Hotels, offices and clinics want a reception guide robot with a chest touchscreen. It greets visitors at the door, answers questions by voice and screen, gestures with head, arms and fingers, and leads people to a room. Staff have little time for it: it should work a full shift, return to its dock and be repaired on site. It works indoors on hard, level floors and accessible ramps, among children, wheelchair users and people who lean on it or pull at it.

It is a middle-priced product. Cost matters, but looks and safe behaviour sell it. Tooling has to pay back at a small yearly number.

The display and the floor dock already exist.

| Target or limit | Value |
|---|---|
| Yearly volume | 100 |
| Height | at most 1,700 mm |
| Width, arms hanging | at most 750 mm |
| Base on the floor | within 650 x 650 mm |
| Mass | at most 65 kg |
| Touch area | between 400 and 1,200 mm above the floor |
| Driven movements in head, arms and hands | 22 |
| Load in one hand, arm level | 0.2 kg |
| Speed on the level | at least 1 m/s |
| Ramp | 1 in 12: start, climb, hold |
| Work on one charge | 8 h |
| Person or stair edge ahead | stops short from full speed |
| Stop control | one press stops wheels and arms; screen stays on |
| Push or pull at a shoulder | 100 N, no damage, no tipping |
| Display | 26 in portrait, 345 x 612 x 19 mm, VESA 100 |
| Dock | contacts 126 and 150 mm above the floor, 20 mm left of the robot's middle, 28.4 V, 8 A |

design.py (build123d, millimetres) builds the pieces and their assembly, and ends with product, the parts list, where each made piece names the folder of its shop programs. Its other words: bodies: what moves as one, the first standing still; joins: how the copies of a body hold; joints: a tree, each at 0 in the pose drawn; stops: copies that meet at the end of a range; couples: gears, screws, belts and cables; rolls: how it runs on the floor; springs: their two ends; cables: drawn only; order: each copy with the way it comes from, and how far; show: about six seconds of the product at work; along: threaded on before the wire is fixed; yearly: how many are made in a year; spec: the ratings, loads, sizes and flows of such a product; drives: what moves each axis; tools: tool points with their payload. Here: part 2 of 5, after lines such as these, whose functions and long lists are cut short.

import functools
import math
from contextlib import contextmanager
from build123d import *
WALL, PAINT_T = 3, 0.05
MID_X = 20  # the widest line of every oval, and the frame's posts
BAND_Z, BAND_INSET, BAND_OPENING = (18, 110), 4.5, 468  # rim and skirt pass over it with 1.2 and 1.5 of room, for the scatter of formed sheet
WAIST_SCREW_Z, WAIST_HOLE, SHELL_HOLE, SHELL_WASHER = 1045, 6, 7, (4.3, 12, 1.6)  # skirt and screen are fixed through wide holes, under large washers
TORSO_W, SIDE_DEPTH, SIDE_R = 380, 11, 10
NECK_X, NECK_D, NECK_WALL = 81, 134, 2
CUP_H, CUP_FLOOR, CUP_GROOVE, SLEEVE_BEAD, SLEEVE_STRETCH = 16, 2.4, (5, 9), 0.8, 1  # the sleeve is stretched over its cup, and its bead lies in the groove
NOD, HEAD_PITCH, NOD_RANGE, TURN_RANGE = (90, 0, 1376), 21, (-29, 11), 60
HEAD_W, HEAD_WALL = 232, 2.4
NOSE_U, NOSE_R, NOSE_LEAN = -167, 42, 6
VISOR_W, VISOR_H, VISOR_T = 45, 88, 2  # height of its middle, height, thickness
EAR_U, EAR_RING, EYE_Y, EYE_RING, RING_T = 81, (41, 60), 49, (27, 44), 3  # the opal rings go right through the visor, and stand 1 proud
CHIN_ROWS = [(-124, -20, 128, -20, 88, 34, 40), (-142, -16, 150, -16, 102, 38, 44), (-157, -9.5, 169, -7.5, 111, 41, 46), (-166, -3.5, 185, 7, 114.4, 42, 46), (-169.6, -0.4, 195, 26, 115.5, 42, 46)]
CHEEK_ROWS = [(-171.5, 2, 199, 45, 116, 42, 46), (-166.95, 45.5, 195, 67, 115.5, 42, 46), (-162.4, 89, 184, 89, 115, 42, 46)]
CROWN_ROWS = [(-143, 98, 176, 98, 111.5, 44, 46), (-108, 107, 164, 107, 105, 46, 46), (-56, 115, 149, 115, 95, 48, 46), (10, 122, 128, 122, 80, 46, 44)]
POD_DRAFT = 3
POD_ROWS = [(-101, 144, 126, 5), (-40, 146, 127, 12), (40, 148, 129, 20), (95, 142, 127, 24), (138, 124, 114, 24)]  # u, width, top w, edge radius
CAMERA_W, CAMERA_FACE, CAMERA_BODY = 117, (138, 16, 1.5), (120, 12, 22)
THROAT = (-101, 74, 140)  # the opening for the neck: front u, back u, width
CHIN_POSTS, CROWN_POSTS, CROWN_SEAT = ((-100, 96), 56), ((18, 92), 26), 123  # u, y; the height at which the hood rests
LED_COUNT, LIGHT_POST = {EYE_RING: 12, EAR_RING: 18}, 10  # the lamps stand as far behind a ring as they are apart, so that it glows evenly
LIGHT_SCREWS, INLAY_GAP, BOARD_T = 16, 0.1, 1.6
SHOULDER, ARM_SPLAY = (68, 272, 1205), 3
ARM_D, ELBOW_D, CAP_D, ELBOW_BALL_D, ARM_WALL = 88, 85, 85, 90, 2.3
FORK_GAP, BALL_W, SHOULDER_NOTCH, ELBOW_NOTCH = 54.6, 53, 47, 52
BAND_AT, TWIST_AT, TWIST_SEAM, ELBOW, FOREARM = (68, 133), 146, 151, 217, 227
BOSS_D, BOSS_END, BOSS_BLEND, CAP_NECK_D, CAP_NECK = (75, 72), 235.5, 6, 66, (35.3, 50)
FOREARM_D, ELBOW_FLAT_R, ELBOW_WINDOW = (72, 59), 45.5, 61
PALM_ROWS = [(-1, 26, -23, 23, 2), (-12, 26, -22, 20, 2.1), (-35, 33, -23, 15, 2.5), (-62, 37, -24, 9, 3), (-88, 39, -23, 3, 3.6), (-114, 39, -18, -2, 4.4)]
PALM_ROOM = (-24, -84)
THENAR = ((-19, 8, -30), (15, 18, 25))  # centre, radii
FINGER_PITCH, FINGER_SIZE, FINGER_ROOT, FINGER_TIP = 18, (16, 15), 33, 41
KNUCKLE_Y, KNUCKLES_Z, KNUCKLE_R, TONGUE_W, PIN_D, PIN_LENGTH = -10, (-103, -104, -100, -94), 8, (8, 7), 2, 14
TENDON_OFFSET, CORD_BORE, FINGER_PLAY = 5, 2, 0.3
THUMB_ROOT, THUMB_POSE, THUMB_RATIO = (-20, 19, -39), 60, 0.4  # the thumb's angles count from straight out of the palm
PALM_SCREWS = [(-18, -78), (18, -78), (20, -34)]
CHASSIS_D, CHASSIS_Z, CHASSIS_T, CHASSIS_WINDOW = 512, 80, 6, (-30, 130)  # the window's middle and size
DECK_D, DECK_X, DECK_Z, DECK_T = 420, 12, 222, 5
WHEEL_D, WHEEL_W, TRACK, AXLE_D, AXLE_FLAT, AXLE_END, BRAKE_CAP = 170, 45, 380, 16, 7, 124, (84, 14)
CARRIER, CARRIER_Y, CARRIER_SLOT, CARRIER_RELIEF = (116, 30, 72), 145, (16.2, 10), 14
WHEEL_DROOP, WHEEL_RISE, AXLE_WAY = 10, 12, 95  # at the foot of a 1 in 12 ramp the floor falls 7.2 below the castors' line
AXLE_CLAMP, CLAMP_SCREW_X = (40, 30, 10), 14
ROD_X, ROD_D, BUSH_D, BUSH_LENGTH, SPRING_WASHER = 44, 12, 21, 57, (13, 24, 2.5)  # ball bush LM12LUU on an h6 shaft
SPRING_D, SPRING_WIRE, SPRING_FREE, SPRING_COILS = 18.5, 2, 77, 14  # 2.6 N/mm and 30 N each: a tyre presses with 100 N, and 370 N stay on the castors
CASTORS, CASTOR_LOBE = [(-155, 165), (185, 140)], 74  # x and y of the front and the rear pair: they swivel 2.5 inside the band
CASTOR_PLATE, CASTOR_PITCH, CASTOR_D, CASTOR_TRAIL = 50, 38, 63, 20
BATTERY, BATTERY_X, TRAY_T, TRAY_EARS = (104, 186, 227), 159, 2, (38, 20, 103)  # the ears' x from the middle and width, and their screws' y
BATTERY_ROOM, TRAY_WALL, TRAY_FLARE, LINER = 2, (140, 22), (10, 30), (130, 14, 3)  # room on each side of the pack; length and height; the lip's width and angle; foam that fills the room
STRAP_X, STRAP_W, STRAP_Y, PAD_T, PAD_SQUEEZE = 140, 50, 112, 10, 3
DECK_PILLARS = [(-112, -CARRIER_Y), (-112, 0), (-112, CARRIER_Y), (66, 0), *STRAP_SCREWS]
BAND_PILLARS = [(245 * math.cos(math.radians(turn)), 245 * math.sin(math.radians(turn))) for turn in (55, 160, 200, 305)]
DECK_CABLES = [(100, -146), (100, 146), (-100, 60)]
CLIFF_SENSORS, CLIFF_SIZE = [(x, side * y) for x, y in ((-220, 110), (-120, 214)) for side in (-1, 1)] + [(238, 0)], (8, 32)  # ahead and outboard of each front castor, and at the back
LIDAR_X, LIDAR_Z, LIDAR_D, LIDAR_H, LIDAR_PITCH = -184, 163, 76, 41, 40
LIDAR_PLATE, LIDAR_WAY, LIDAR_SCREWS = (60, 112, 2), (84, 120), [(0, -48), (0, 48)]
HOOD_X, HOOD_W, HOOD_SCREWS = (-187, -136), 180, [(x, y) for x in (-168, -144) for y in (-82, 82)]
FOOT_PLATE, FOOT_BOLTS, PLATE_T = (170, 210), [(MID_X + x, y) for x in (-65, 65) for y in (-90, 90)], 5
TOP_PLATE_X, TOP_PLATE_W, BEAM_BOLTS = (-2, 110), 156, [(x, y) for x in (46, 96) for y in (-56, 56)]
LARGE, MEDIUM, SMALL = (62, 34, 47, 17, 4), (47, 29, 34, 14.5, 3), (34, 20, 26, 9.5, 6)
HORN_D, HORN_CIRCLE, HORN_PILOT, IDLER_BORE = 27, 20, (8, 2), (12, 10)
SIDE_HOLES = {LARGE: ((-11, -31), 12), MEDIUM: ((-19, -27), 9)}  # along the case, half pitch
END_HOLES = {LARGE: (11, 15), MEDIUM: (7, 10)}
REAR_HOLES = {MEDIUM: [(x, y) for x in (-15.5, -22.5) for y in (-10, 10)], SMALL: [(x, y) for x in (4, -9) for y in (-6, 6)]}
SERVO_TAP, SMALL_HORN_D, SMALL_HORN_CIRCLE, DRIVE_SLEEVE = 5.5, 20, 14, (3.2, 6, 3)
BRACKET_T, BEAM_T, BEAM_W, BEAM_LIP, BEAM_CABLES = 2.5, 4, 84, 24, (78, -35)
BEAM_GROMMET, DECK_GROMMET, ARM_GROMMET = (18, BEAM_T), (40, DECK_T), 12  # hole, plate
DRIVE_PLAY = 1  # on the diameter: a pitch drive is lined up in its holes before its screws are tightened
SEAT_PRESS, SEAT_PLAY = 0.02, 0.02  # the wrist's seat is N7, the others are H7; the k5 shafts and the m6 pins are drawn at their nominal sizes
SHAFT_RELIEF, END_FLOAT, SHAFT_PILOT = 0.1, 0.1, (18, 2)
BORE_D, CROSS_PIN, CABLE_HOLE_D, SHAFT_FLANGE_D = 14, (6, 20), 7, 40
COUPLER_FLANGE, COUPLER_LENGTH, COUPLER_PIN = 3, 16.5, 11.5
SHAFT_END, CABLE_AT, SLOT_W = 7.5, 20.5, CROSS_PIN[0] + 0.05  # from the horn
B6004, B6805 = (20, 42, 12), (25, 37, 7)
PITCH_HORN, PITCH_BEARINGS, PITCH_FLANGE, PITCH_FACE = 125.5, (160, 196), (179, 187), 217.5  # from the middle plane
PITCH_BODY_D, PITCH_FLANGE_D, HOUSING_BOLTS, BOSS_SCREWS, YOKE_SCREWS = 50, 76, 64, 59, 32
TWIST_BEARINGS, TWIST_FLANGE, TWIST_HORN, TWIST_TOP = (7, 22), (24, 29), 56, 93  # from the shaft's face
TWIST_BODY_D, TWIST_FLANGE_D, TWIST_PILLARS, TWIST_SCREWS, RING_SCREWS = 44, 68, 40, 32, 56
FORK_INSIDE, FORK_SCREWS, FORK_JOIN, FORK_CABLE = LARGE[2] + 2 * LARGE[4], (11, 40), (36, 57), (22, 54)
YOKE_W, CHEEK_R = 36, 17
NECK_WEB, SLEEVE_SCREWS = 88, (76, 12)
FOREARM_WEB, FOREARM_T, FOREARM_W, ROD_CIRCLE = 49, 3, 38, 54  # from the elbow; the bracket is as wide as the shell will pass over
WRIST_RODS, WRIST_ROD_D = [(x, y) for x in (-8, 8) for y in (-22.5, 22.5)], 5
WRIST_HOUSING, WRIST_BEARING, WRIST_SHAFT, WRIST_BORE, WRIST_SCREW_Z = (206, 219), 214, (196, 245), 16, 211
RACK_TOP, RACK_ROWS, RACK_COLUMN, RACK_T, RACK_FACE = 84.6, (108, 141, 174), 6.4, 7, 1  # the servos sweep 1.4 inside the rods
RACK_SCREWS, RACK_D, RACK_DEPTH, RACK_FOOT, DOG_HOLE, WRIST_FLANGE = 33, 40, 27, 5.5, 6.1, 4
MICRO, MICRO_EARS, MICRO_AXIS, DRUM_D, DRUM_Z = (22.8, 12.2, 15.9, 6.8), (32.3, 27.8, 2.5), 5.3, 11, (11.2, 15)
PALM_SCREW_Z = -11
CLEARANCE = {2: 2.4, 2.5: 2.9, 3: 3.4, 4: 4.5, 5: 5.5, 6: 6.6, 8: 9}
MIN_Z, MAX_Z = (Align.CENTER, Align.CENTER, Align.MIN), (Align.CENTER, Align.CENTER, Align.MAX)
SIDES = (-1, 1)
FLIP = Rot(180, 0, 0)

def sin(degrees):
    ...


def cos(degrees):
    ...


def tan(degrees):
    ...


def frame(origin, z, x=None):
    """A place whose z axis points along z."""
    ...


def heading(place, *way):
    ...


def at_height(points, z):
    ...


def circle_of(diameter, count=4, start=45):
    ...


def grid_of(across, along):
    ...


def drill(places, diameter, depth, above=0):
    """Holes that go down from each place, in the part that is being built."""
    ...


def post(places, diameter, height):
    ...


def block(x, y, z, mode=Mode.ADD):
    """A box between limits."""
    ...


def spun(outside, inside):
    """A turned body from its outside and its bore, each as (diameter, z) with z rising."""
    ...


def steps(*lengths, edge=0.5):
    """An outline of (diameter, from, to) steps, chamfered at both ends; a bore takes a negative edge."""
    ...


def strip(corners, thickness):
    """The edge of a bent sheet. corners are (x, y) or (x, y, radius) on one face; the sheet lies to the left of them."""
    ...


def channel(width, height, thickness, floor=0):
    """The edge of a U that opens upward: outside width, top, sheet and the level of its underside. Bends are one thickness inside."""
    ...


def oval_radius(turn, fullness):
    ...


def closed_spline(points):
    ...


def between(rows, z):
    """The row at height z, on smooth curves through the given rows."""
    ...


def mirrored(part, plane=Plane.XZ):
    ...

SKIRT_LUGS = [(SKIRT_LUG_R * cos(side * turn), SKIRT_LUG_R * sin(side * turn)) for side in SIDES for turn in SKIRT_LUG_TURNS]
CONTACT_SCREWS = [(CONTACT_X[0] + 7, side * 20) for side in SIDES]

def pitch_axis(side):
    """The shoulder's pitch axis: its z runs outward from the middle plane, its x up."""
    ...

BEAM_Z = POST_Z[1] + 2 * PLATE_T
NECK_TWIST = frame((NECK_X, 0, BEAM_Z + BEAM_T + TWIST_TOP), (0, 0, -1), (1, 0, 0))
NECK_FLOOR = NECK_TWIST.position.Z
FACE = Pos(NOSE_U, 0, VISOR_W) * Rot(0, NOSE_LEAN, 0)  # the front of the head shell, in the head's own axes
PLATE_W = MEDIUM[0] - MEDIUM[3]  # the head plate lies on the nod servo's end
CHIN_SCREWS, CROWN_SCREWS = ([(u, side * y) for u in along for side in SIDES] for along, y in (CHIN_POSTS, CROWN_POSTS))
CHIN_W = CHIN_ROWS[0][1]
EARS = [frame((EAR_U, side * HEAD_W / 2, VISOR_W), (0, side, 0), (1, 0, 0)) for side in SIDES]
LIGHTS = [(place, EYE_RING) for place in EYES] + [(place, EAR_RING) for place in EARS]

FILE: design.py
VISOR_GAP = 0.15
SLEEVE_HOLES = grid_of(*SLEEVE_SCREWS)


def led_places(ring):
    return circle_of(sum(ring) / 2, LED_COUNT[ring], 60)


def neck_body(inset=0):
    """It stands on the origin, leans back, and ends a little above the nod axis."""
    lean, nod = NOD[0] - NECK_X, NOD[2] - NECK_FLOOR - BRACKET_T
    with BuildPart() as body:
        post([Pos()], NECK_D - 2 * inset, CUP_H)
        loft([Face(Wire.make_circle(NECK_D / 2 - inset, Plane((lean * share, 0, z)))) for share, z in ((0, CUP_H), (0.04, 32), (0.65, 88), (1.3, 144))])
        split(bisect_by=Plane(Pos(lean, 0, nod) * Rot(0, sum(NOD_RANGE) / 2, 0) * Pos(0, 0, 7)), keep=Keep.BOTTOM)
    return body.part


def make_neck_sleeve():
    """A soft gaiter: it gives way to a finger that the chin closes on, and the chin's edge stays 35 from cup and brackets."""
    (low, high), bore = CUP_GROOVE, NECK_D - 2 * NECK_WALL
    with BuildPart() as sleeve:
        add(neck_body())
        add(neck_body(NECK_WALL), mode=Mode.SUBTRACT)
        add(spun([(NECK_D - NECK_WALL, low), (NECK_D - NECK_WALL, high)], [(bore, low), (bore - 2 * SLEEVE_BEAD, low + 1.5), (bore - 2 * SLEEVE_BEAD, high - 1), (bore, high)]))
    return sleeve.part


def make_neck_cup():
    """Stands on the neck's brackets, and carries the sleeve."""
    (low, high), seat = CUP_GROOVE, NECK_D - 2 * NECK_WALL + SLEEVE_STRETCH
    root, bore = seat - 2 * SLEEVE_BEAD, seat - 2 * WALL
    with BuildPart() as cup:
        add(spun([(seat, 0), (seat, low), (root, low + 1), (root, high - 0.8), (seat, high), (seat, CUP_H - 3), (root - 1, CUP_H)], [(0, 0), (0, CUP_FLOOR), (bore, CUP_FLOOR), (bore, CUP_H)]))
        block((-30, 32), (-28, 28), (0, CUP_FLOOR), Mode.SUBTRACT)
        drill(at_height(SLEEVE_HOLES, CUP_FLOOR), CLEARANCE[2.5], CUP_FLOOR)
    return cup.part


def head_plane(row):
    nose, back = Vector(row[0], 0, row[1]), Vector(row[2], 0, row[3])
    return Plane((nose + back) / 2, back - nose, (back - nose).cross(Vector(0, 1, 0)))


def head_section(row, inset=0, lift=0):
    length, (half, nose_r, back_r) = math.dist(row[:2], row[2:4]), row[4:]
    with BuildSketch(head_plane(row).offset(lift)) as section:
        Rectangle(length - 2 * inset, 2 * (half - inset))
        fillet(section.vertices().group_by(Axis.X)[0], nose_r - inset)
        fillet(section.vertices().group_by(Axis.X)[-1], back_r - inset)
    return section.sketch.face()


def pod_section(u, width, top, radius, inset=0, lean=0):
    foot = CHEEK_ROWS[-1][1] + 1
    with BuildSketch(Plane(Pos(u, 0, CAMERA_W) * Rot(0, lean, 0) * Location(Plane.YZ))) as section:
        Polygon(*[(side * (width / 2 - inset + (CAMERA_W - w) * tan(POD_DRAFT)), w - CAMERA_W) for side, w in ((-1, foot), (1, foot), (1, top - inset), (-1, top - inset))], align=None)
        fillet(section.vertices().group_by(Axis.Y)[-1], radius - inset)
    return section.sketch.face()


def notch_radius(ring):
    return sum(ring) / 4 + 4


def light_notch(place, ring, way):
    """Room for a ring's lamps behind the visor. It opens toward the seam, downward for way -1."""
    radius = notch_radius(ring)
    with BuildPart() as notch:
        with BuildSketch(Plane(place.position, Vector(0, 0, way).cross(heading(place, 0, 0, 1)), heading(place, 0, 0, 1)).offset(-12)):
            Circle(radius)
            Polygon((-radius, 0), (radius, 0), (radius + 3.5, 56), (-radius - 3.5, 56), align=None)
        extrude(amount=16)
    return notch.part


@functools.cache
def chin_body(inset=0):
    with BuildPart() as body:
        loft([head_section(row, inset, inset * lift) for row, lift in zip(CHIN_ROWS + CHEEK_ROWS[:1], (1, 0.85, 0.6, 0.3, 0.1, 0))])
    return body.part


@functools.cache
def hood_body(inset=0):
    with BuildPart() as body:
        loft([head_section(row, inset, -inset * lift) for row, lift in zip(CHEEK_ROWS, (0, 0.15, 0.4))])
        loft([head_section(row, inset, -inset * lift) for row, lift in zip(CHEEK_ROWS[-1:] + CROWN_ROWS, (0.4, 0.8, 0.9, 1, 1))])
        loft([pod_section(u + inset * (k == 0), *rest, inset, POD_DRAFT * (k == 0)) for k, (u, *rest) in enumerate(POD_ROWS)])
        if not inset:
            drill(at_height(CROWN_SCREWS, CROWN_SEAT + HEAD_WALL + 10), 8.4, 10)
    return body.part


def make_head_chin():
    front, back, width = THROAT
    with BuildPart() as chin:
        add(chin_body())
        add(chin_body(HEAD_WALL), mode=Mode.SUBTRACT)
        with BuildSketch(Plane.XY.offset(CHIN_W)):
            with Locations(((front + back) / 2, 0)):
                SlotOverall(back - front, width)
        extrude(amount=HEAD_WALL, mode=Mode.SUBTRACT)
        drill(at_height(CHIN_SCREWS, CHIN_W + HEAD_WALL), CLEARANCE[4], HEAD_WALL)
        add([light_notch(place, EAR_RING, 1) for place in EARS], mode=Mode.SUBTRACT)
    return chin.part


def camera_window(reach):
    with BuildPart() as cut:
        with Locations(frame((POD_ROWS[0][0] + HEAD_WALL + 0.6, 0, CAMERA_W), (-1, 0, 0), (0, 1, 0))):
            Box(CAMERA_BODY[0] + 0.6, CAMERA_BODY[1] + 0.6, reach + HEAD_WALL + 0.6, align=MIN_Z)
    return cut.part


def make_head_hood():
    """Face, cheeks and crown, with the camera's pod along the middle."""
    with BuildPart() as room:
        add(hood_body(HEAD_WALL))
        for u, y in CROWN_SCREWS:
            with Locations((u, y, CROWN_SEAT)):
                Cone(5.4, 6, 8, align=MIN_Z, mode=Mode.SUBTRACT)
    with BuildPart() as hood:
        add(hood_body())
        add(room.part, mode=Mode.SUBTRACT)
        drill(at_height(CROWN_SCREWS, CROWN_SEAT + HEAD_WALL), CLEARANCE[4], HEAD_WALL)
        add([camera_window(1), *(light_notch(place, ring, -1) for place, ring in LIGHTS)], mode=Mode.SUBTRACT)
    return hood.part


def make_light_post():
    """Cemented to the back of the disc in a ring; two carry a light board."""
    with BuildPart() as stud:
        Cylinder(3, LIGHT_POST, align=MAX_Z)
        drill([Pos()], 1.7, LIGHT_POST)
    return stud.part


def make_visor():
    half, length = HEAD_W / 2 + VISOR_GAP + VISOR_T, EAR_U + VISOR_H / 2 - NOSE_U + 30
    front, radius = -VISOR_GAP - VISOR_T, NOSE_R + VISOR_GAP + VISOR_T
    with BuildPart() as visor:
        extrude(Plane(FACE) * strip([(length, half), (front, half, radius), (front, -half, radius), (length, -half)], VISOR_T), VISOR_H, both=True)
        with BuildSketch(Plane.XZ):
            with Locations((EAR_U - 200, VISOR_W)):
                SlotCenterToCenter(400, VISOR_H)
        extrude(amount=HEAD_W, both=True, mode=Mode.INTERSECT)
        for place, ring in LIGHTS:
            drill([place], ring[1] + 2 * INLAY_GAP, 0, 5)
    return visor.part


def light_ring(ring):
    with BuildPart() as diffuser:
        with BuildSketch():
            Circle(ring[1] / 2)
            Circle(ring[0] / 2, mode=Mode.SUBTRACT)
        extrude(amount=RING_T)
    return diffuser.part


def make_eye_ring():
    return light_ring(EYE_RING)


def make_ear_ring():
    return light_ring(EAR_RING)


def light_disc(ring):
    """The dark middle of a ring, cut from the visor's sheet."""
    with BuildPart() as disc:
        Cylinder(ring[0] / 2 - INLAY_GAP, VISOR_T, align=MIN_Z)
    return disc.part


def make_eye_disc():
    return light_disc(EYE_RING)


def make_ear_disc():
    return light_disc(EAR_RING)


def light_board(ring):
    with BuildPart() as board:
        Cylinder(ring[1] / 2 + 1, BOARD_T, align=MIN_Z)
        drill([Pos(side * LIGHT_SCREWS / 2, 0, BOARD_T) for side in SIDES], 2.7, BOARD_T)
    return board.part


def make_eye_board():
    return light_board(EYE_RING)


def make_ear_board():
    return light_board(EAR_RING)


def make_head_plate():
    (front, back), half = CHIN_POSTS
    with BuildPart() as plate:
        with BuildSketch():
            with Locations(((front + back) / 2, 0)):
                RectangleRounded(back - front + 16, 2 * half + 16, 8)
            with Locations((-58, 0), (55, 0)):
                RectangleRounded(52, 88, 10, mode=Mode.SUBTRACT)
        extrude(amount=BRACKET_T)
        drill(at_height(grid_of(2 * END_HOLES[MEDIUM][0], 2 * END_HOLES[MEDIUM][1]), BRACKET_T), CLEARANCE[3], BRACKET_T)
        drill(at_height(CHIN_SCREWS + CROWN_SCREWS, BRACKET_T), CLEARANCE[4], BRACKET_T)
    return plate.part


@functools.cache
def make_right_neck_bracket():
    """One of the two angles that stand on the yaw shaft and hold the nod servo by its horns."""
    outside, lean, height = MEDIUM[2] / 2 + MEDIUM[4] + BRACKET_T, NOD[0] - NECK_X, NOD[2] - NECK_FLOOR
    with BuildPart() as bracket:
        extrude(Plane.YZ * strip([(0.5, 0), (outside, 0, 2 * BRACKET_T), (outside, height + CHEEK_R)], BRACKET_T), 40, both=True)
        with BuildSketch(Plane.XZ):
            Polygon((-22, 0), (22, 0), (22, 16), (lean + CHEEK_R, height), (lean - CHEEK_R, height), (-22, 16), align=None)
            with Locations((lean, height)):
                Circle(CHEEK_R)
        extrude(amount=outside, both=True, mode=Mode.INTERSECT)
        block((-NECK_WEB / 2, NECK_WEB / 2), (0.5, SLEEVE_SCREWS[1] - 0.5), (0, BRACKET_T))
        drill(at_height(circle_of(TWIST_SCREWS)[:2], BRACKET_T), CLEARANCE[3], BRACKET_T)
        drill([Pos(0, 0, BRACKET_T)], SHAFT_PILOT[0], BRACKET_T)
        drill(at_height(SLEEVE_HOLES, BRACKET_T), 2.5, BRACKET_T)
        drill([frame((lean + x, outside, height + z), (0, 1, 0)) for x, z in circle_of(HORN_CIRCLE, start=45 + HEAD_PITCH)], CLEARANCE[3], BRACKET_T)
    return bracket.part


def make_left_neck_bracket():
    return mirrored(make_right_neck_bracket())


# ================================================================ Joint drives

def pillar(diameter, length, thread):
    """A turned spacer with a tapped hole in each end; a short one is tapped through."""
    depth = min(2.5 * thread + 3, length / 2)
    with BuildPart() as rod:
        add(spun(steps((diameter, 0, length)), [(0, 0), (0, length)]))
        drill([FLIP, Pos(0, 0, length)], thread, depth)
    return rod.part


def across(z, reach):
    """The mouth of a hole that crosses a shaft along y."""
    return frame((0, reach, z), (0, 1, 0))


def make_coupler():
    """Its pilot centres it in a servo's horn, and its stem in the bore of a joint's shaft. Its pin is locked in it by three centre grooves; the pin's plain ends drive the shaft by a slot, and are free along it."""
    with BuildPart() as coupler:
        add(spun(steps((HORN_PILOT[0] - 0.04, -HORN_PILOT[1], 0), (HORN_D, 0, COUPLER_FLANGE), (BORE_D - 0.06, COUPLER_FLANGE, COUPLER_LENGTH)), [(0, -HORN_PILOT[1]), (0, COUPLER_LENGTH)]))
        drill(at_height(circle_of(HORN_CIRCLE), COUPLER_FLANGE), CLEARANCE[3], COUPLER_FLANGE)
        drill([across(COUPLER_PIN, BORE_D / 2)], CROSS_PIN[0], BORE_D)
    return coupler.part


def keyhole(horn):
    """The slot for the coupler's pin, in the shaft that is being built. It runs on into the cable's hole, so that a lead is laid in with its plugs on."""
    with Locations(horn * Pos(0, 0, SHAFT_END)):
        Box(SLOT_W, SHAFT_FLANGE_D, CABLE_AT - SHAFT_END, align=MIN_Z, mode=Mode.SUBTRACT)
    drill([horn * across(CABLE_AT, SHAFT_FLANGE_D / 2)], CABLE_HOLE_D, SHAFT_FLANGE_D)


def bearing_housing(outline, bearing, seats):
    """A tube with a bearing seat in each end. Its shoulders stand a little closer than the spacer between the inner rings is long."""
    outer, width = bearing[1] + SEAT_PLAY, bearing[2]
    low, high = seats[0] + width + END_FLOAT / 2, seats[1] - END_FLOAT / 2
    return spun(outline, steps((outer, seats[0], low), (outer - 3.5, low, high), (outer, high, seats[1] + width), edge=-0.5))


def bearing_spacer(bearing, seats, outside):
    """Stands between two inner rings, so that no press force goes through the balls."""
    length = seats[1] - seats[0] - bearing[2]
    return spun(steps((outside, 0, length), edge=0.2), steps((bearing[0] + 0.2, 0, length), edge=-0.2))


def make_pitch_spacer():
    return bearing_spacer(B6004, PITCH_BEARINGS, 25)


def make_twist_spacer():
    return bearing_spacer(B6805, TWIST_BEARINGS, 28)


def make_pitch_housing():
    low, high = PITCH_BEARINGS[0], PITCH_BEARINGS[1] + B6004[2]
    with BuildPart() as housing:
        add(bearing_housing(steps((PITCH_BODY_D, low, PITCH_FLANGE[0]), (PITCH_FLANGE_D, *PITCH_FLANGE), (PITCH_BODY_D, PITCH_FLANGE[1], high)), B6004, PITCH_BEARINGS))
        drill(at_height(circle_of(HOUSING_BOLTS), PITCH_FLANGE[1]), 5, 8)
        drill(at_height(circle_of(BOSS_SCREWS, start=0), PITCH_FLANGE[1]), 3, 8)
    return housing.part


def make_pitch_shaft():
    """Only its two seats are tight in the bearings."""
    (inner, outer), (d, _, width), start, end = PITCH_BEARINGS, B6004, PITCH_HORN + SHAFT_END, PITCH_FACE + SHAFT_PILOT[1]
    groove, shoulder, loose = inner - 1.3, outer + width, d - SHAFT_RELIEF
    with BuildPart() as shaft:
        add(spun(steps((loose, start, groove), (19, groove, inner), (d, inner, inner + width), (loose, inner + width, outer), (d, outer, shoulder), (26, shoulder, shoulder + 1.5),  # groove: DIN 471
                       (SHAFT_FLANGE_D, shoulder + 1.5, PITCH_FACE), (SHAFT_PILOT[0] - 0.1, PITCH_FACE, end)), steps((BORE_D, start, end), edge=-0.5)))
        keyhole(Pos(0, 0, PITCH_HORN))
        drill(at_height(circle_of(YOKE_SCREWS), PITCH_FACE), 4, 8)
    return shaft.part


def make_twist_housing():
    with BuildPart() as housing:
        add(bearing_housing(steps((TWIST_BODY_D, TWIST_BEARINGS[0], TWIST_FLANGE[0]), (TWIST_FLANGE_D, *TWIST_FLANGE)), B6805, TWIST_BEARINGS))
        drill(at_height(grid_of(TWIST_PILLARS, TWIST_PILLARS), TWIST_FLANGE[1]), CLEARANCE[4], 5)
        drill(at_height(circle_of(RING_SCREWS, 2, 90), TWIST_FLANGE[1]), 3, 5)
    return housing.part


def make_twist_shaft():
    """Only its two seats are tight in the bearings."""
    (seat, second), (d, _, width), start, end = TWIST_BEARINGS, B6805, -SHAFT_PILOT[1], TWIST_HORN - SHAFT_END
    groove, loose = second + width, d - SHAFT_RELIEF
    with BuildPart() as shaft:
        add(spun(steps((SHAFT_PILOT[0] - 0.1, start, 0), (SHAFT_FLANGE_D, 0, seat - 1), (28, seat - 1, seat), (d, seat, seat + width), (loose, seat + width, second), (d, second, groove),
                       (23.9, groove, groove + 1.3), (loose, groove + 1.3, end)), steps((BORE_D, start, end), edge=-0.5)))  # groove: DIN 471
        keyhole(Pos(0, 0, TWIST_HORN) * FLIP)
        drill(at_height(circle_of(TWIST_SCREWS), seat - 1), 3, seat - 1)
    return shaft.part


def make_twist_pillar():
    return pillar(8, TWIST_TOP - TWIST_FLANGE[1], 4)


def make_chin_pillar():
    return pillar(8, PLATE_W - CHIN_W - HEAD_WALL, 4)


def make_crown_pillar():
    return pillar(8, CROWN_SEAT - PLATE_W - BRACKET_T, 4)


def twist_holes(place, depth):
    """The holes for a twist drive, in the plate that carries it; place is the far end of the drive, with the drive's own axes."""
    top = place * Pos(0, 0, depth)
    drill([top], HORN_D + 1, depth)
    drill([top * Pos(*at) for at in grid_of(TWIST_PILLARS, TWIST_PILLARS)], CLEARANCE[4], depth)
    drill([top * Pos(*at) for at in REAR_HOLES[MEDIUM]], CLEARANCE[3], depth)


def twist_servo(place):
    return place * Pos(0, 0, TWIST_TOP - MEDIUM[2] / 2) * FLIP


def pitch_servo(side):
    return pitch_axis(side) * Pos(0, 0, PITCH_HORN - LARGE[4] - LARGE[2] / 2)


def end_holes(size):
    across_y, across_z = END_HOLES[size]
    return [frame((size[3] - size[0], y, z), (-1, 0, 0)) for y, z in grid_of(2 * across_y, 2 * across_z)]


def side_holes_of(size, side):
    along, half = SIDE_HOLES[size]
    return [frame((x, side * size[1] / 2, z), (0, side, 0)) for x in along for z in (-half, half)]


def make_shoulder_beam():
    """A tray that spans the torso: its ends rise to the shoulders' bearing housings, and two lips stiffen it."""
    x, top = SHOULDER[0], SHOULDER[2] + BEAM_W / 2
    with BuildPart() as beam:
        extrude(Plane.YZ.offset(x) * channel(2 * PITCH_FLANGE[0], top, BEAM_T, BEAM_Z), BEAM_W / 2, both=True)
        fillet(beam.edges().filter_by(Axis.Y).group_by(Axis.Z)[-1], BEAM_W / 2 - 2)
        extrude(Plane.XZ.shift_origin((x, 0, 0)) * channel(BEAM_W + 4 * BEAM_T, BEAM_Z + BEAM_LIP, BEAM_T, BEAM_Z), PITCH_FLANGE[0] - 4 * BEAM_T, both=True)
        drill(at_height(BEAM_BOLTS, BEAM_Z + BEAM_T), CLEARANCE[5], BEAM_T)
        twist_holes(NECK_TWIST * Pos(0, 0, TWIST_TOP), BEAM_T)
        for side in SIDES:
            cheek = pitch_axis(side) * Pos(0, 0, PITCH_FLANGE[0])
            drill([cheek], PITCH_BODY_D + DRIVE_PLAY, BEAM_T)
            drill([cheek * Pos(*at) for at in circle_of(HOUSING_BOLTS)], 5 + DRIVE_PLAY, BEAM_T)
            drill([pitch_servo(side) * place for place in end_holes(LARGE)], 3 + DRIVE_PLAY, 0, BEAM_T)
            drill([pitch_servo(side) * servo_sockets(LARGE)[0]], BORE_D, 0, BEAM_T)  # the bus is plugged in from below
        drill([Pos(*BEAM_CABLES, BEAM_Z + BEAM_T)], *BEAM_GROMMET)
    return beam.part


# ================================================================ Arms
# Shoulder pieces are built about the shoulder's centre, with z up and y toward the body.

YOKE_WEB = SHOULDER[1] - PITCH_FACE
ROLL_SERVO = frame((0, 0, 0), (1, 0, 0), (0, -1, 0))
YOKE_BOLTS = [frame((x, YOKE_WEB - BRACKET_T, z), (0, -1, 0)) for x, z in circle_of(YOKE_SCREWS)]
CAP_SCREWS = [ROLL_SERVO * place * Pos(0, 0, BRACKET_T) for place in side_holes_of(LARGE, 1)[:2]]


def make_shoulder_boss():
    """The cup on the torso's side, in which the ball cap turns."""
    length, (root, tip), bore, toe = BOSS_END - TORSO_W / 2, (d / 2 for d in BOSS_D), PITCH_BODY_D / 2 + 0.3, 0.8
    with BuildPart() as boss:
        with BuildSketch(Plane.XZ):
            with BuildLine():
                Polyline((root, BOSS_BLEND + toe), (tip, length - 0.8), (tip - 0.8, length), (tip - ARM_WALL, length), (root - ARM_WALL, WALL), (bore, WALL), (bore, 0), (root + BOSS_BLEND, 0), (root + BOSS_BLEND, toe))
                RadiusArc((root + BOSS_BLEND, toe), (root, BOSS_BLEND + toe), BOSS_BLEND)
            make_face()
        revolve(axis=Axis.Z)
        drill(at_height(circle_of(BOSS_SCREWS, start=0), WALL), CLEARANCE[3], WALL)
    return boss.part


def make_shoulder_yoke():
    """Holds the roll servo on the pitch shaft."""
    with BuildPart() as yoke:
        extrude(Plane((0, YOKE_WEB, 0), (0, 0, 1), (1, 0, 0)) * channel(LARGE[1] + 2 * BRACKET_T, YOKE_WEB - 5, BRACKET_T), YOKE_W / 2, both=True)
        drill(YOKE_BOLTS, CLEARANCE[4], BRACKET_T)
        drill([frame((0, YOKE_WEB, 0), (0, 1, 0))], SHAFT_PILOT[0], BRACKET_T)
        drill([ROLL_SERVO * place for side in SIDES for place in side_holes_of(LARGE, side)], CLEARANCE[3], 0, BRACKET_T)
    return yoke.part


def make_shoulder_cap():
    """The ball between the cheeks of the upper arm. Its neck runs into the boss."""
    neck = frame((0, 0, 0), (0, 1, 0))
    with BuildPart() as ball:
        with Locations(neck):
            Sphere(CAP_D / 2)
    with BuildPart() as bosses:
        post(CAP_SCREWS, 9, 24)
        add(ball.part, mode=Mode.INTERSECT)
    with BuildPart() as cap:
        add(ball.part)
        post([neck], CAP_NECK_D, CAP_NECK[1])
        with Locations(neck):
            Sphere(CAP_D / 2 - ARM_WALL, mode=Mode.SUBTRACT)
        drill([neck * Pos(0, 0, CAP_NECK[1])], CAP_NECK_D - 4, CAP_NECK[1])
        for side in SIDES:
            block((side * BALL_W / 2, side * CAP_D), (-CAP_D, CAP_NECK[0]), (-CAP_D, CAP_D), Mode.SUBTRACT)
        add(bosses.part)
        drill([place * Pos(0, 0, 3) for place in CAP_SCREWS], CLEARANCE[3], 3)
        drill([place * Pos(0, 0, 30) for place in CAP_SCREWS], 6, 27)
    return cap.part


# Forks are built about their hinge, which lies along y; the limb runs along z.
SHOULDER_WEB, ELBOW_WEB = TWIST_AT - TWIST_TOP, ELBOW - TWIST_AT
CHEEK_Y = FORK_INSIDE / 2 + BRACKET_T
FORK_PADS = [frame((side * FORK_SCREWS[0], CHEEK_Y, FORK_SCREWS[1]), (0, 1, 0)) for side in SIDES]
FORK_JOINS = [frame((side * FORK_JOIN[0], 0, FORK_JOIN[1]), (0, 1, 0)) for side in SIDES]
HORN_SCREWS = [frame((x, side * CHEEK_Y, z), (0, side, 0)) for side in SIDES for x, z in circle_of(HORN_CIRCLE)]


def fork_bracket(web, half, cable_heights):
    with BuildPart() as bracket:
        extrude(Plane((0, 0, web), (0, 1, 0), (-1, 0, 0)) * channel(2 * CHEEK_Y, web + CHEEK_R, BRACKET_T), half, both=True)
        with BuildSketch(Plane.XZ):
            Polygon((-CHEEK_R, 0), (CHEEK_R, 0), (half, web - 12), (half, web), (-half, web), (-half, web - 12), align=None)
            Circle(CHEEK_R)
        extrude(amount=CHEEK_Y, both=True, mode=Mode.INTERSECT)
        drill(HORN_SCREWS, CLEARANCE[3], BRACKET_T)
        drill(FORK_PADS, 2.5, BRACKET_T)
        drill([across(z, CHEEK_Y) for z in cable_heights], ARM_GROMMET, 2 * CHEEK_Y)
    return bracket.part


def make_shoulder_bracket():
    """Hangs on both horns of the roll servo, and carries the twist drive."""
    with BuildPart() as bracket:
        add(fork_bracket(SHOULDER_WEB, 27, [0]))
        twist_holes(Pos(0, 0, SHOULDER_WEB) * FLIP, BRACKET_T)
    return bracket.part


def make_elbow_bracket():
    """One of the two angles that hang on the twist shaft and hold the elbow servo by its horns."""
    with BuildPart() as bracket:
        add(fork_bracket(ELBOW_WEB, 21, FORK_CABLE))
        drill(at_height(circle_of(TWIST_SCREWS), ELBOW_WEB), CLEARANCE[3], BRACKET_T)
        drill([Pos(0, 0, ELBOW_WEB)], SHAFT_PILOT[0], BRACKET_T)
        split(bisect_by=Plane.XZ.offset(-0.5), keep=Keep.BOTTOM)
    return bracket.part


def capsule(radius, length):
    with BuildPart() as body:
        with BuildSketch(Plane.XZ):
            with BuildLine():
                Polyline((0, -radius), (0, length), (radius, length), (radius, 0))
                RadiusArc((radius, 0), (0, -radius), radius)
            make_face()
        revolve(axis=Axis.Z)
    return body.part

def fork_half(diameter, length, notch, screwed):
    """Half of a limb's forked end. The half on the hidden side takes the screws."""
    with BuildPart() as bosses:
        post(FORK_PADS, 9, 14)
        post(FORK_JOINS, 6.2, 30)
        add(capsule(diameter / 2 - 0.5, length), mode=Mode.INTERSECT)
    with BuildPart() as half:
        add(capsule(diameter / 2, length))
        add(capsule(diameter / 2 - ARM_WALL, length), mode=Mode.SUBTRACT)
        with BuildSketch(Plane.YZ):
            with Locations((0, notch - diameter)):
                SlotOverall(2 * diameter, FORK_GAP, rotation=90)
        extrude(amount=diameter, both=True, mode=Mode.SUBTRACT)
        split(bisect_by=Plane.XZ, keep=Keep.BOTTOM)
        add(bosses.part)
        if screwed:
            drill([place * Pos(0, 0, 3.5) for place in FORK_PADS], CLEARANCE[2.5], 3.5)
            drill([place * Pos(0, 0, 20) for place in FORK_PADS], 5.2, 16.5)
            drill([place * Pos(0, 0, 3) for place in FORK_JOINS], CLEARANCE[2], 3)
            drill([place * Pos(0, 0, 33) for place in FORK_JOINS], 4.5, 30)
        else:
            drill([place * FLIP for place in FORK_JOINS], 1.7, 10)
    return half.part


def make_shoulder_rear_shell():
    return fork_half(ARM_D, BAND_AT[0] - 0.2, SHOULDER_NOTCH, True)


def make_shoulder_front_shell():
    return fork_half(ARM_D, BAND_AT[0] - 0.2, SHOULDER_NOTCH, False)


def make_elbow_inner_shell():
    return fork_half(ELBOW_D, ELBOW - TWIST_SEAM - 0.6, ELBOW_NOTCH, True)


def make_elbow_outer_shell():
    return fork_half(ELBOW_D, ELBOW - TWIST_SEAM - 0.6, ELBOW_NOTCH, False)


SPIGOT_D = ARM_D - 2 * ARM_WALL - 0.4


def sleeve_with_spigot(low, high, top):
    return [(ARM_D - 0.8, low), (ARM_D, low + 0.4), (ARM_D, high), (SPIGOT_D, high), (SPIGOT_D, top - 0.5), (SPIGOT_D - 1, top)]


def make_arm_band():
    """The navy sleeve over the twist drive, shut in between the shoulder's shells and the twist ring."""
    height, inside = BAND_AT[1] - BAND_AT[0], ARM_D - 2 * ARM_WALL
    return spun(sleeve_with_spigot(0, height, height + 6), [(inside, 0), (inside, height - 4), (SPIGOT_D - 4, height - 2), (SPIGOT_D - 4, height + 6)])


def make_twist_ring():
    low, high, top, inside = TWIST_AT - TWIST_SEAM, TWIST_AT - BAND_AT[1], TWIST_FLANGE[0], ARM_D - 2 * ARM_WALL
    with BuildPart() as ring:
        add(spun(sleeve_with_spigot(low, high, top), [(inside, low), (inside, high - 4), (SPIGOT_D - 4, high - 2), (SPIGOT_D - 4, top - WALL), (TWIST_BODY_D + 0.6, top - WALL), (TWIST_BODY_D + 0.6, top)]))
        drill(at_height(grid_of(TWIST_PILLARS, TWIST_PILLARS), top), 8, WALL)
        drill(at_height(circle_of(RING_SCREWS, 2, 90), top), CLEARANCE[3], WALL)
    return ring.part


# Forearm pieces are built about the elbow's centre, with z up.
ELBOW_SERVO = frame((0, 0, 0), (0, 1, 0), (0, 0, 1))
WRIST_SERVO = Pos(0, 0, -FOREARM_WEB - FOREARM_T - SMALL[2] / 2) * Rot(0, 180, 0)
WRIST_SERVO_SCREWS = [(-x, y) for x, y in REAR_HOLES[SMALL]]
ELBOW_SPACER = FORK_INSIDE / 2 - MEDIUM[2] / 2 - MEDIUM[4]
FOREARM_SCREWS = [Rot(0, 0, side * 45) * frame((0, 0, -WRIST_SCREW_Z), (1, 0, 0)) for side in SIDES]


def forearm_radius(below):
    return (FOREARM_D[0] + (FOREARM_D[1] - FOREARM_D[0]) * (below - ELBOW_FLAT_R) / (FOREARM - ELBOW_FLAT_R)) / 2


def make_elbow_spacer():
    with BuildPart() as spacer:
        add(spun(steps((HORN_D, 0, ELBOW_SPACER)), steps((10, 0, ELBOW_SPACER), edge=-0.5)))
        drill(at_height(circle_of(HORN_CIRCLE), ELBOW_SPACER), CLEARANCE[3], ELBOW_SPACER)
    return spacer.part


def make_forearm_bracket():
    """Holds the elbow servo by its sides, and carries the wrist servo. Its bends run out past the four rods, and stiffen the floor above them."""
    floor, flat, half = -FOREARM_WEB - FOREARM_T, MEDIUM[1] / 2 - FOREARM_T, FOREARM_W / 2
    bend, toe = Pos(flat, 0, floor + 2 * FOREARM_T), math.sqrt((ROD_CIRCLE / 2) ** 2 - flat ** 2)
    with BuildPart() as scrap:  # the blank's edge slants across each bend, from the round floor to the wall
        with BuildSketch(*[bend * Rot(0, 90 - turn, 0) * Pos(1, toe + (half - toe) * turn / 90) for turn in range(0, 91, 15)]):
            Rectangle(3 * FOREARM_T, 10, align=Align.MIN)
        loft()
        block((flat, ROD_CIRCLE), (half, ROD_CIRCLE), (bend.position.Z, 0))
        mirror(about=Plane.XZ)
        mirror(about=Plane.YZ)
    with BuildPart() as bracket:
        extrude(Plane.XZ * channel(MEDIUM[1] + 2 * FOREARM_T, SIDE_HOLES[MEDIUM][0][0] + 5, FOREARM_T, floor), toe, both=True)
        add(scrap.part, mode=Mode.SUBTRACT)
        fillet(bracket.edges().filter_by(Axis.X).group_by(Axis.Z)[-1], 6)
        with BuildSketch(Plane.XY.offset(floor)):
            Circle(ROD_CIRCLE / 2)
            Rectangle(2 * flat, ROD_CIRCLE, mode=Mode.INTERSECT)
        extrude(amount=FOREARM_T)
        drill(at_height(WRIST_RODS + WRIST_SERVO_SCREWS, -FOREARM_WEB), CLEARANCE[3], FOREARM_T)
        drill([ELBOW_SERVO * place for side in SIDES for place in side_holes_of(MEDIUM, side)], CLEARANCE[3], 0, FOREARM_T)
    return bracket.part


def make_forearm_rod():
    return pillar(WRIST_ROD_D, WRIST_HOUSING[0] - FOREARM_WEB - FOREARM_T, 3)


def make_wrist_housing():
    top, bottom = -WRIST_HOUSING[0], -WRIST_HOUSING[1]
    with BuildPart() as housing:
        add(spun(steps((ROD_CIRCLE, bottom, top)), steps((34.5, bottom, -WRIST_BEARING), (B6805[1] - SEAT_PRESS, -WRIST_BEARING, top), edge=-0.5)))
        drill(at_height(WRIST_RODS, top), CLEARANCE[3], top - bottom)
        drill([place * Pos(0, 0, ROD_CIRCLE / 2) for place in FOREARM_SCREWS], 3, 6.5)
    return housing.part


def make_wrist_shaft():
    """Carries the finger rack above its bearing and the palm below; the tendons run through it."""
    top, bottom, seat = -WRIST_SHAFT[0], -WRIST_SHAFT[1], -WRIST_BEARING
    with BuildPart() as shaft:
        add(spun(steps((B6805[0], bottom, seat - 1.3), (23.9, seat - 1.3, seat), (B6805[0], seat, seat + B6805[2]), (28, seat + B6805[2], top - WRIST_FLANGE), (RACK_D, top - WRIST_FLANGE, top)),  # groove: DIN 471
                 steps((WRIST_BORE, bottom, top), edge=-0.5)))
        drill([across(PALM_SCREW_Z - FOREARM, 13)], 4, 26)
        drill(at_height(circle_of(RACK_SCREWS), top), CLEARANCE[2], WRIST_FLANGE)
    return shaft.part


def make_forearm_shell():
    """One piece from the elbow's ball to the wrist; it is pushed over the forearm's frame from above."""
    def body(inset):
        radius = ELBOW_BALL_D / 2 - inset
        meets = 24
        for _ in range(8):
            meets = math.sqrt(radius ** 2 - (forearm_radius(meets) - inset) ** 2)
        land = [(ROD_CIRCLE / 2 + 0.2, -FOREARM), (ROD_CIRCLE / 2 + 0.2, 4 - WRIST_HOUSING[0]), (forearm_radius(WRIST_HOUSING[0] - 8) - inset, 8 - WRIST_HOUSING[0])]
        rounded = [(forearm_radius(FOREARM) - 1, -FOREARM), (forearm_radius(FOREARM - 1), 1 - FOREARM)]
        with BuildPart() as solid:
            with BuildSketch(Plane.XZ):
                with BuildLine():
                    Polyline((0, radius), (0, -FOREARM), *(land if inset else rounded), (forearm_radius(meets) - inset, -meets))
                    RadiusArc((0, radius), (forearm_radius(meets) - inset, -meets), radius)
                make_face()
            revolve(axis=Axis.Z)
            drill([frame((0, side * ELBOW_BALL_D, 0), (0, side, 0)) for side in SIDES], 2 * (ELBOW_FLAT_R + inset), ELBOW_BALL_D - BALL_W / 2 + inset)
        return solid.part

    with BuildPart() as shell:
        add(body(0))
        add(body(ARM_WALL), mode=Mode.SUBTRACT)
        drill([across(0, ELBOW_BALL_D / 2)], ELBOW_WINDOW, ELBOW_BALL_D)
        for place in FOREARM_SCREWS:
            with Locations(place * Pos(0, 0, forearm_radius(WRIST_SCREW_Z) + 0.1)):
                CounterSinkHole(CLEARANCE[3] / 2, 3.6, 5, 90)
    return shell.part


# ================================================================ Hands

# The fingers' supply and their five servos lie on the rack, with the drums toward +y
SUPPLY_PLACE, *MICRO_PLACES = [frame((x, RACK_FACE, -below), (0, 1, 0), (0, 0, -1)) for below in RACK_ROWS for x in (RACK_COLUMN, -RACK_COLUMN)]
WRIST_DOGS = circle_of(SMALL_HORN_CIRCLE, 2, 0)


def micro_screws(place):
    return [place * Pos(side * MICRO_EARS[1] / 2, 0, MICRO_EARS[2]) for side in SIDES]


def make_finger_rack():
    """Turns with the hand inside the forearm: its foot is screwed to the wrist shaft, and two sleeves on the wrist servo's horn drive its top.
    Two deep cheeks carry the torque past the servos' windows."""
    foot, cheek = -WRIST_SHAFT[0], 2 * RACK_COLUMN + 0.1
    with BuildPart() as rack:
        with BuildSketch(Plane.XY.offset(foot)):
            Circle(RACK_D / 2)
        extrude(amount=WRIST_SHAFT[0] - RACK_TOP)
        for side, face in zip(SIDES, (RACK_FACE - RACK_T, RACK_FACE)):
            block((-RACK_D, RACK_D), (side * RACK_DEPTH / 2, side * RACK_D), (foot + RACK_FOOT, 0), Mode.SUBTRACT)
            block((-cheek, cheek), (face, side * RACK_D), (foot + RACK_FOOT, -RACK_TOP - RACK_T), Mode.SUBTRACT)
        with Locations((0, 0, foot)):
            Cone(WRIST_BORE / 2, cheek - 0.5, RACK_FOOT, arc_size=180, align=None, mode=Mode.SUBTRACT)  # leads the tendons into the shaft
        drill(at_height(WRIST_DOGS, -RACK_TOP), DOG_HOLE, 4.5)
        with Locations(SUPPLY_PLACE, *MICRO_PLACES):
            Box(MICRO[0] + 0.4, 2 * RACK_COLUMN + 0.2, 20, mode=Mode.SUBTRACT)
        drill([screw * Pos(0, 0, -MICRO_EARS[2]) for place in [SUPPLY_PLACE, *MICRO_PLACES] for screw in micro_screws(place)], 1.7, RACK_T)
        drill(at_height(circle_of(RACK_SCREWS), foot + RACK_FOOT), 1.7, RACK_FOOT)
    return rack.part


# A finger turns about its own x; straight, it runs along -z, and it curls toward +y.
KNUCKLES = [Pos((k - 1.5) * FINGER_PITCH, KNUCKLE_Y, z) for k, z in enumerate(KNUCKLES_Z)] + [frame(THUMB_ROOT, (0, -1, 0), (-1, 0, 0))]
ALONG_PIN = Rot(0, 90, 0)
PALM_FLOOR, PALM_SEAT, CORD_SLOT = 3, 16, 23


def palm_section(z, half, back, front, fullness, inset=0):
    turns = range(0, 360, 15)
    return closed_spline([Vector(oval_radius(turn, fullness) * cos(turn) * (half - inset), (back + front) / 2 + oval_radius(turn, fullness) * sin(turn) * ((front - back) / 2 - inset), z) for turn in turns])


def knuckle_room(width, thumb):
    """What a finger sweeps round its knuckle, the slot of its tongue, and the way of its cords."""
    reach = KNUCKLE_R + FINGER_PLAY
    with BuildPart() as room:
        with BuildSketch(Plane.YZ):
            Polygon((-reach if thumb else -30, 0), (-reach if thumb else -30, -30), (30, -30), (30, reach), (KNUCKLE_R, reach), (KNUCKLE_R, 0), align=None)
            Circle(KNUCKLE_R - 0.1, mode=Mode.SUBTRACT)
        extrude(amount=width / 2, both=True)
        with BuildSketch(Plane.YZ):
            Polygon((-reach, -12), (12, -12), (12, reach), (-reach, reach), align=None)
        extrude(amount=TONGUE_W[0] / 2 + FINGER_PLAY, both=True)
        block((-1.2, 1.2), (-TENDON_OFFSET - 1.5, TENDON_OFFSET + 1.5), (0, CORD_SLOT))
    return room.part


@functools.cache
def whole_palm():
    with BuildPart() as hollow:
        heights = [PALM_ROOM[0] + (PALM_ROOM[1] - PALM_ROOM[0]) * k / 4 for k in range(5)]
        rising = PALM_ROWS[::-1]
        loft([palm_section(z, *between(rising, z), ARM_WALL + 0.2) for z in heights])
        drill([frame((x, 30, z), (0, 1, 0)) for x, z in PALM_SCREWS], 8, 60)
    with BuildPart() as thenar:
        Sphere(1, rotation=(0, 0, -90))
        scale(by=THENAR[1])
    with BuildPart() as palm:
        loft([palm_section(*row) for row in PALM_ROWS])
        add(thenar.part.moved(Pos(THENAR[0])))
        add(hollow.part, mode=Mode.SUBTRACT)
        drill([Pos()], B6805[0] + 0.2, WRIST_SHAFT[1] - FOREARM)
        drill([Pos()], WRIST_BORE, -PALM_ROOM[0] + 1)
        for k, place in enumerate(KNUCKLES):
            edge = 6 * ((k == 3) - (k == 0))  # the outer fingers' rooms run out through the palm's edges
            add(knuckle_room(FINGER_PITCH + 0.2, k == 4).moved(place), mode=Mode.SUBTRACT)
            if edge:
                with Locations(place * Pos(edge * 2, 0, 0)):
                    Box(12, 60, 30, align=MAX_Z, mode=Mode.SUBTRACT)
    return palm.part


def palm_half(side):
    with BuildPart() as half:
        add(whole_palm())
        block((-60, 60), (KNUCKLE_Y, KNUCKLE_Y - side * 60), (-130, 0), Mode.SUBTRACT)
        drill([place * ALONG_PIN for place in KNUCKLES[:4]], PIN_D + 0.1, PIN_LENGTH / 2 + 0.2, PIN_LENGTH / 2 + 0.2)
        for x, z in PALM_SCREWS:
            seam = frame((x, KNUCKLE_Y, z), (0, 1, 0))
            if side > 0:
                drill([seam], CLEARANCE[3] - 0.2, 0, PALM_FLOOR)
                drill([seam * Pos(0, 0, 40)], 5.8, 40 - PALM_FLOOR)
            else:
                drill([seam], 2.3, 8)
        if side > 0:
            drill([KNUCKLES[4] * ALONG_PIN], PIN_D + 0.1, 20, 20)
            drill([across(PALM_SCREW_Z, PALM_SEAT)], CLEARANCE[4], 6)
            drill([across(PALM_SCREW_Z, PALM_SEAT + 10)], 8.2, 10)
    return half.part


@functools.cache
def make_left_palm():
    return palm_half(1)


@functools.cache
def make_left_hand_back():
    return palm_half(-1)


def make_right_palm():
    return mirrored(make_left_palm())


def make_right_hand_back():
    return mirrored(make_left_hand_back())


def finger_section(z, shrink=0):
    with BuildSketch(Plane.XY.offset(z)) as section:
        RectangleRounded(FINGER_SIZE[0] - shrink, FINGER_SIZE[1] - shrink, 6 - shrink / 2)
    return section.sketch.face()


def tongue(width, radius, length):
    """The eye on which a finger piece turns, with a groove round it for the tendon and the return cord."""
    with BuildPart() as eye:
        with BuildSketch(Plane.YZ):
            Circle(radius)
            Rectangle(2 * radius, length, align=(Align.CENTER, Align.MAX))
        extrude(amount=width / 2, both=True)
        with BuildSketch(Plane.YZ):
            Rectangle(4 * radius, 2 * length)
            Circle(TENDON_OFFSET - 0.4, mode=Mode.SUBTRACT)
        extrude(amount=CORD_BORE / 2, both=True, mode=Mode.SUBTRACT)
        drill([ALONG_PIN], PIN_D + FINGER_PLAY, width, width)
    return eye.part


def make_finger_root():
    start, joint, radius = KNUCKLE_R + 2 * FINGER_PLAY, Pos(0, 0, -FINGER_ROOT), FINGER_SIZE[1] / 2 - 0.2
    with BuildPart() as root:
        extrude(finger_section(-start), FINGER_ROOT + radius - start, (0, 0, -1))
        with BuildSketch(Plane.YZ.shift_origin(joint.position)):
            Rectangle(20, 20, align=(Align.CENTER, Align.MAX))
            Circle(radius, mode=Mode.SUBTRACT)
        extrude(amount=FINGER_SIZE[0], both=True, mode=Mode.SUBTRACT)
        with Locations(joint):
            Box(TONGUE_W[1] + 2 * FINGER_PLAY, 20, 2 * radius + 0.4, mode=Mode.SUBTRACT)
        add(tongue(TONGUE_W[0], KNUCKLE_R - 0.6, start))
        drill([Pos(0, side * TENDON_OFFSET, -start) for side in SIDES], CORD_BORE, FINGER_ROOT - start)
        drill([joint * ALONG_PIN], PIN_D + 0.1, 10, 10)
    return root.part


def make_finger_tip():
    start = FINGER_SIZE[1] / 2 + FINGER_PLAY
    with BuildPart() as tip:
        loft([finger_section(z, shrink) for z, shrink in ((-start, 0.6), (-22, 1.2), (8 - FINGER_TIP, 2.4), (3 - FINGER_TIP, 4.4), (-FINGER_TIP, 9.6))])
        add(tongue(TONGUE_W[1], start - 1, start))
        drill([Pos(0, side * (TENDON_OFFSET - 0.6), -start) for side in SIDES], CORD_BORE, 10)  # the cords' ends are knotted and bonded in
    return tip.part


# ================================================================ Chassis and frame

CHASSIS_TOP, DECK_TOP, AXLE_Z = CHASSIS_Z + CHASSIS_T, DECK_Z + DECK_T, WHEEL_D / 2
GUIDE_RODS = [(x, y) for y in (-CARRIER_Y, CARRIER_Y) for x in (-ROD_X, ROD_X)]
BUMP_STOPS = [(0, -CARRIER_Y), (0, CARRIER_Y)]
CASTOR_PLACES = [(x, side * y) for x, y in CASTORS for side in SIDES]
CASTOR_BOLTS = grid_of(CASTOR_PITCH, CASTOR_PITCH)
BATTERY_TOP, CARRIER_FOOT = CHASSIS_TOP + TRAY_T + BATTERY[2], AXLE_FLAT - CARRIER_SLOT[1]
CARRIER_TOP = AXLE_Z + CARRIER_FOOT + CARRIER[2]
SPRING_SEAT = CARRIER_TOP + SPRING_WASHER[2]
EAR_SCREWS = [(BATTERY_X + x, y) for x, y in grid_of(2 * TRAY_EARS[0], 2 * TRAY_EARS[2])]
CLAMP_SCREWS = [(side * CLAMP_SCREW_X, 0) for side in SIDES]


def make_chassis_plate():
    """The lidar and the hub motors come out through it, downward."""
    with BuildPart() as plate:
        with BuildSketch():
            Circle(CHASSIS_D / 2)
            with Locations(*CASTOR_PLACES):
                Circle(CASTOR_LOBE / 2)
            with Locations((CHASSIS_WINDOW[0], 0)):
                RectangleRounded(CHASSIS_WINDOW[1], CHASSIS_WINDOW[1], 15, mode=Mode.SUBTRACT)
            with Locations((BATTERY_X, 0)):
                RectangleRounded(BATTERY[0] - 24, BATTERY[1] - 46, 15, mode=Mode.SUBTRACT)
            with Locations((LIDAR_X, 0)):
                RectangleRounded(*LIDAR_WAY, 30, mode=Mode.SUBTRACT)
            for side in SIDES:
                with Locations((0, side * TRACK / 2)):
                    RectangleRounded(WHEEL_D + 12, WHEEL_W + 10, 6, mode=Mode.SUBTRACT)
                with Locations((0, side * (TRACK + WHEEL_W) / 2)):
                    RectangleRounded(BRAKE_CAP[0] + 12, 2 * BRAKE_CAP[1] + 10, 6, mode=Mode.SUBTRACT)
                with Locations((0, side * (AXLE_WAY + TRACK / 2) / 2)):
                    RectangleRounded(AXLE_CLAMP[0] + 8, TRACK / 2 - AXLE_WAY, 4, mode=Mode.SUBTRACT)
            with Locations(*[Location((x, y), math.degrees(math.atan2(y, x))) * Pos(10, 0) for x, y in SKIRT_LUGS + CONTACT_SCREWS]):
                SlotCenterToCenter(20, SHELL_WASHER[1] + 2, mode=Mode.SUBTRACT)  # for the screws of skirt and contact block, and their driver
        extrude(amount=CHASSIS_T)
        drill(at_height([(x + dx, y + dy) for x, y in CASTOR_PLACES for dx, dy in CASTOR_BOLTS] + EAR_SCREWS, CHASSIS_T), 5, CHASSIS_T)
        drill(at_height(GUIDE_RODS + DECK_PILLARS, CHASSIS_T), CLEARANCE[6], CHASSIS_T)
        drill(at_height(BAND_PILLARS, CHASSIS_T), CLEARANCE[5], CHASSIS_T)
        drill(at_height(CLIFF_SENSORS, CHASSIS_T), CLEARANCE[8], CHASSIS_T)
    return plate.part


def make_wheel_carrier():
    """Runs on two guide rods, in long ball bushes. The flat of a hub motor's axle lies on the floor of the slot in its foot; its origin lies on the axle."""
    with BuildPart() as carrier:
        with Locations((0, 0, CARRIER_FOOT + CARRIER_RELIEF)):
            Box(*CARRIER[:2], CARRIER[2] - CARRIER_RELIEF, align=MIN_Z)
        with Locations((0, 0, CARRIER_FOOT)):
            Box(AXLE_CLAMP[0], CARRIER[1], CARRIER_RELIEF, align=MIN_Z)
            Box(CARRIER_SLOT[0], CARRIER[1], CARRIER_SLOT[1], align=MIN_Z, mode=Mode.SUBTRACT)
        drill([Pos(side * ROD_X, 0, CARRIER_FOOT) * FLIP for side in SIDES], BUSH_D, CARRIER[2])
        drill([place * FLIP for place in at_height(CLAMP_SCREWS, CARRIER_FOOT)], 5, 14)
    return carrier.part


def make_axle_clamp():
    """Presses the axle into the carrier's slot."""
    with BuildPart() as clamp:
        Box(*AXLE_CLAMP, align=MAX_Z)
        drill(at_height(CLAMP_SCREWS, 0), CLEARANCE[5], AXLE_CLAMP[2])
    return clamp.part


def make_guide_rod():
    """Hardened and ground shaft; it guides the spring too."""
    return pillar(ROD_D, DECK_Z - CHASSIS_TOP, 6)


def make_bump_stop():
    """Hangs under the deck, and ends a wheel's travel upward."""
    return pillar(12, DECK_Z - CARRIER_TOP - WHEEL_RISE, 6)


SPRING_FITTED = DECK_Z - SPRING_SEAT


def make_wheel_spring():
    return spun([(SPRING_D, 0), (SPRING_D, SPRING_FITTED)], [(SPRING_D - 2 * SPRING_WIRE, 0), (SPRING_D - 2 * SPRING_WIRE, SPRING_FITTED)])


def make_deck_pillar():
    return pillar(12, DECK_Z - CHASSIS_TOP, 6)


def make_band_pillar():
    return pillar(10, BAND_Z[1] - WALL - CHASSIS_TOP, 5)


def make_battery_tray():
    """Lies on the chassis. Its flared lips lead the battery in between two foam liners; the battery is lifted out through the deck and the hatch."""
    (ear_x, ear_w, screw_y), (length, height), (lip, flare) = TRAY_EARS, TRAY_WALL, TRAY_FLARE
    half = BATTERY[0] / 2 + BATTERY_ROOM + TRAY_T
    wall = [(half, 0, 2 * TRAY_T), (half, height, TRAY_T), (half + lip * sin(flare), height + lip * cos(flare))]
    with BuildPart() as tray:
        extrude(Plane.XZ * strip([(-x, *rest) for x, *rest in wall[::-1]] + wall, TRAY_T), length / 2, both=True)
        with BuildSketch():
            with GridLocations(2 * ear_x, 0, 2, 1):
                RectangleRounded(ear_w, 2 * screw_y + 16, 6)
        extrude(amount=TRAY_T)
        drill(at_height(grid_of(2 * ear_x, 2 * screw_y), TRAY_T), CLEARANCE[5], TRAY_T)
    return tray.part


def make_battery_strap():
    """Stands on the deck, under the screws of the two rear pillars."""
    leg, top, foot, bend = BATTERY[1] / 2 + BATTERY_ROOM, BATTERY_TOP + PAD_T - PAD_SQUEEZE - DECK_TOP, STRAP_Y + 10, TRAY_T
    with BuildPart() as strap:
        extrude(Plane.YZ * strip([(-foot, 0), (-leg, 0, 2 * bend), (-leg, top, bend), (leg, top, bend), (leg, 0, 2 * bend), (foot, 0)], TRAY_T), STRAP_W / 2, both=True)
        drill([Pos(0, side * STRAP_Y, TRAY_T) for side in SIDES], CLEARANCE[6], TRAY_T)
    return strap.part


def make_battery_pad():
    with BuildPart() as pad:
        Box(STRAP_W, BATTERY[1] - 10, PAD_T, align=MIN_Z)
    return pad.part


def make_battery_liner():
    with BuildPart() as liner:
        Box(*LINER, align=MIN_Z)
    return liner.part


def make_deck():
    with BuildPart() as deck:
        with BuildSketch():
            with Locations((DECK_X, 0)):
                Circle(DECK_D / 2)
            with Locations((BATTERY_X + BATTERY[0] / 2, 0)):
                RectangleRounded(2 * (BATTERY[0] + BATTERY_ROOM), BATTERY[1] + 2 * BATTERY_ROOM, 3, mode=Mode.SUBTRACT)
        extrude(amount=DECK_T)
        drill(at_height(GUIDE_RODS + DECK_PILLARS + BUMP_STOPS, DECK_T), CLEARANCE[6], DECK_T)
        drill(at_height(FOOT_BOLTS, DECK_T), CLEARANCE[8], DECK_T)
        drill(at_height(HOOD_SCREWS, DECK_T), CLEARANCE[4], DECK_T)
        drill(at_height(DECK_CABLES, DECK_T), *DECK_GROMMET)
    return deck.part


def make_foot_plate():
    with BuildPart() as plate:
        with BuildSketch():
            with Locations((MID_X, 0)):
                RectangleRounded(*FOOT_PLATE, 10)
                RectangleRounded(110, 60, 15, mode=Mode.SUBTRACT)
        extrude(amount=PLATE_T)
        drill(at_height(FOOT_BOLTS, PLATE_T), CLEARANCE[8], PLATE_T)
    return plate.part
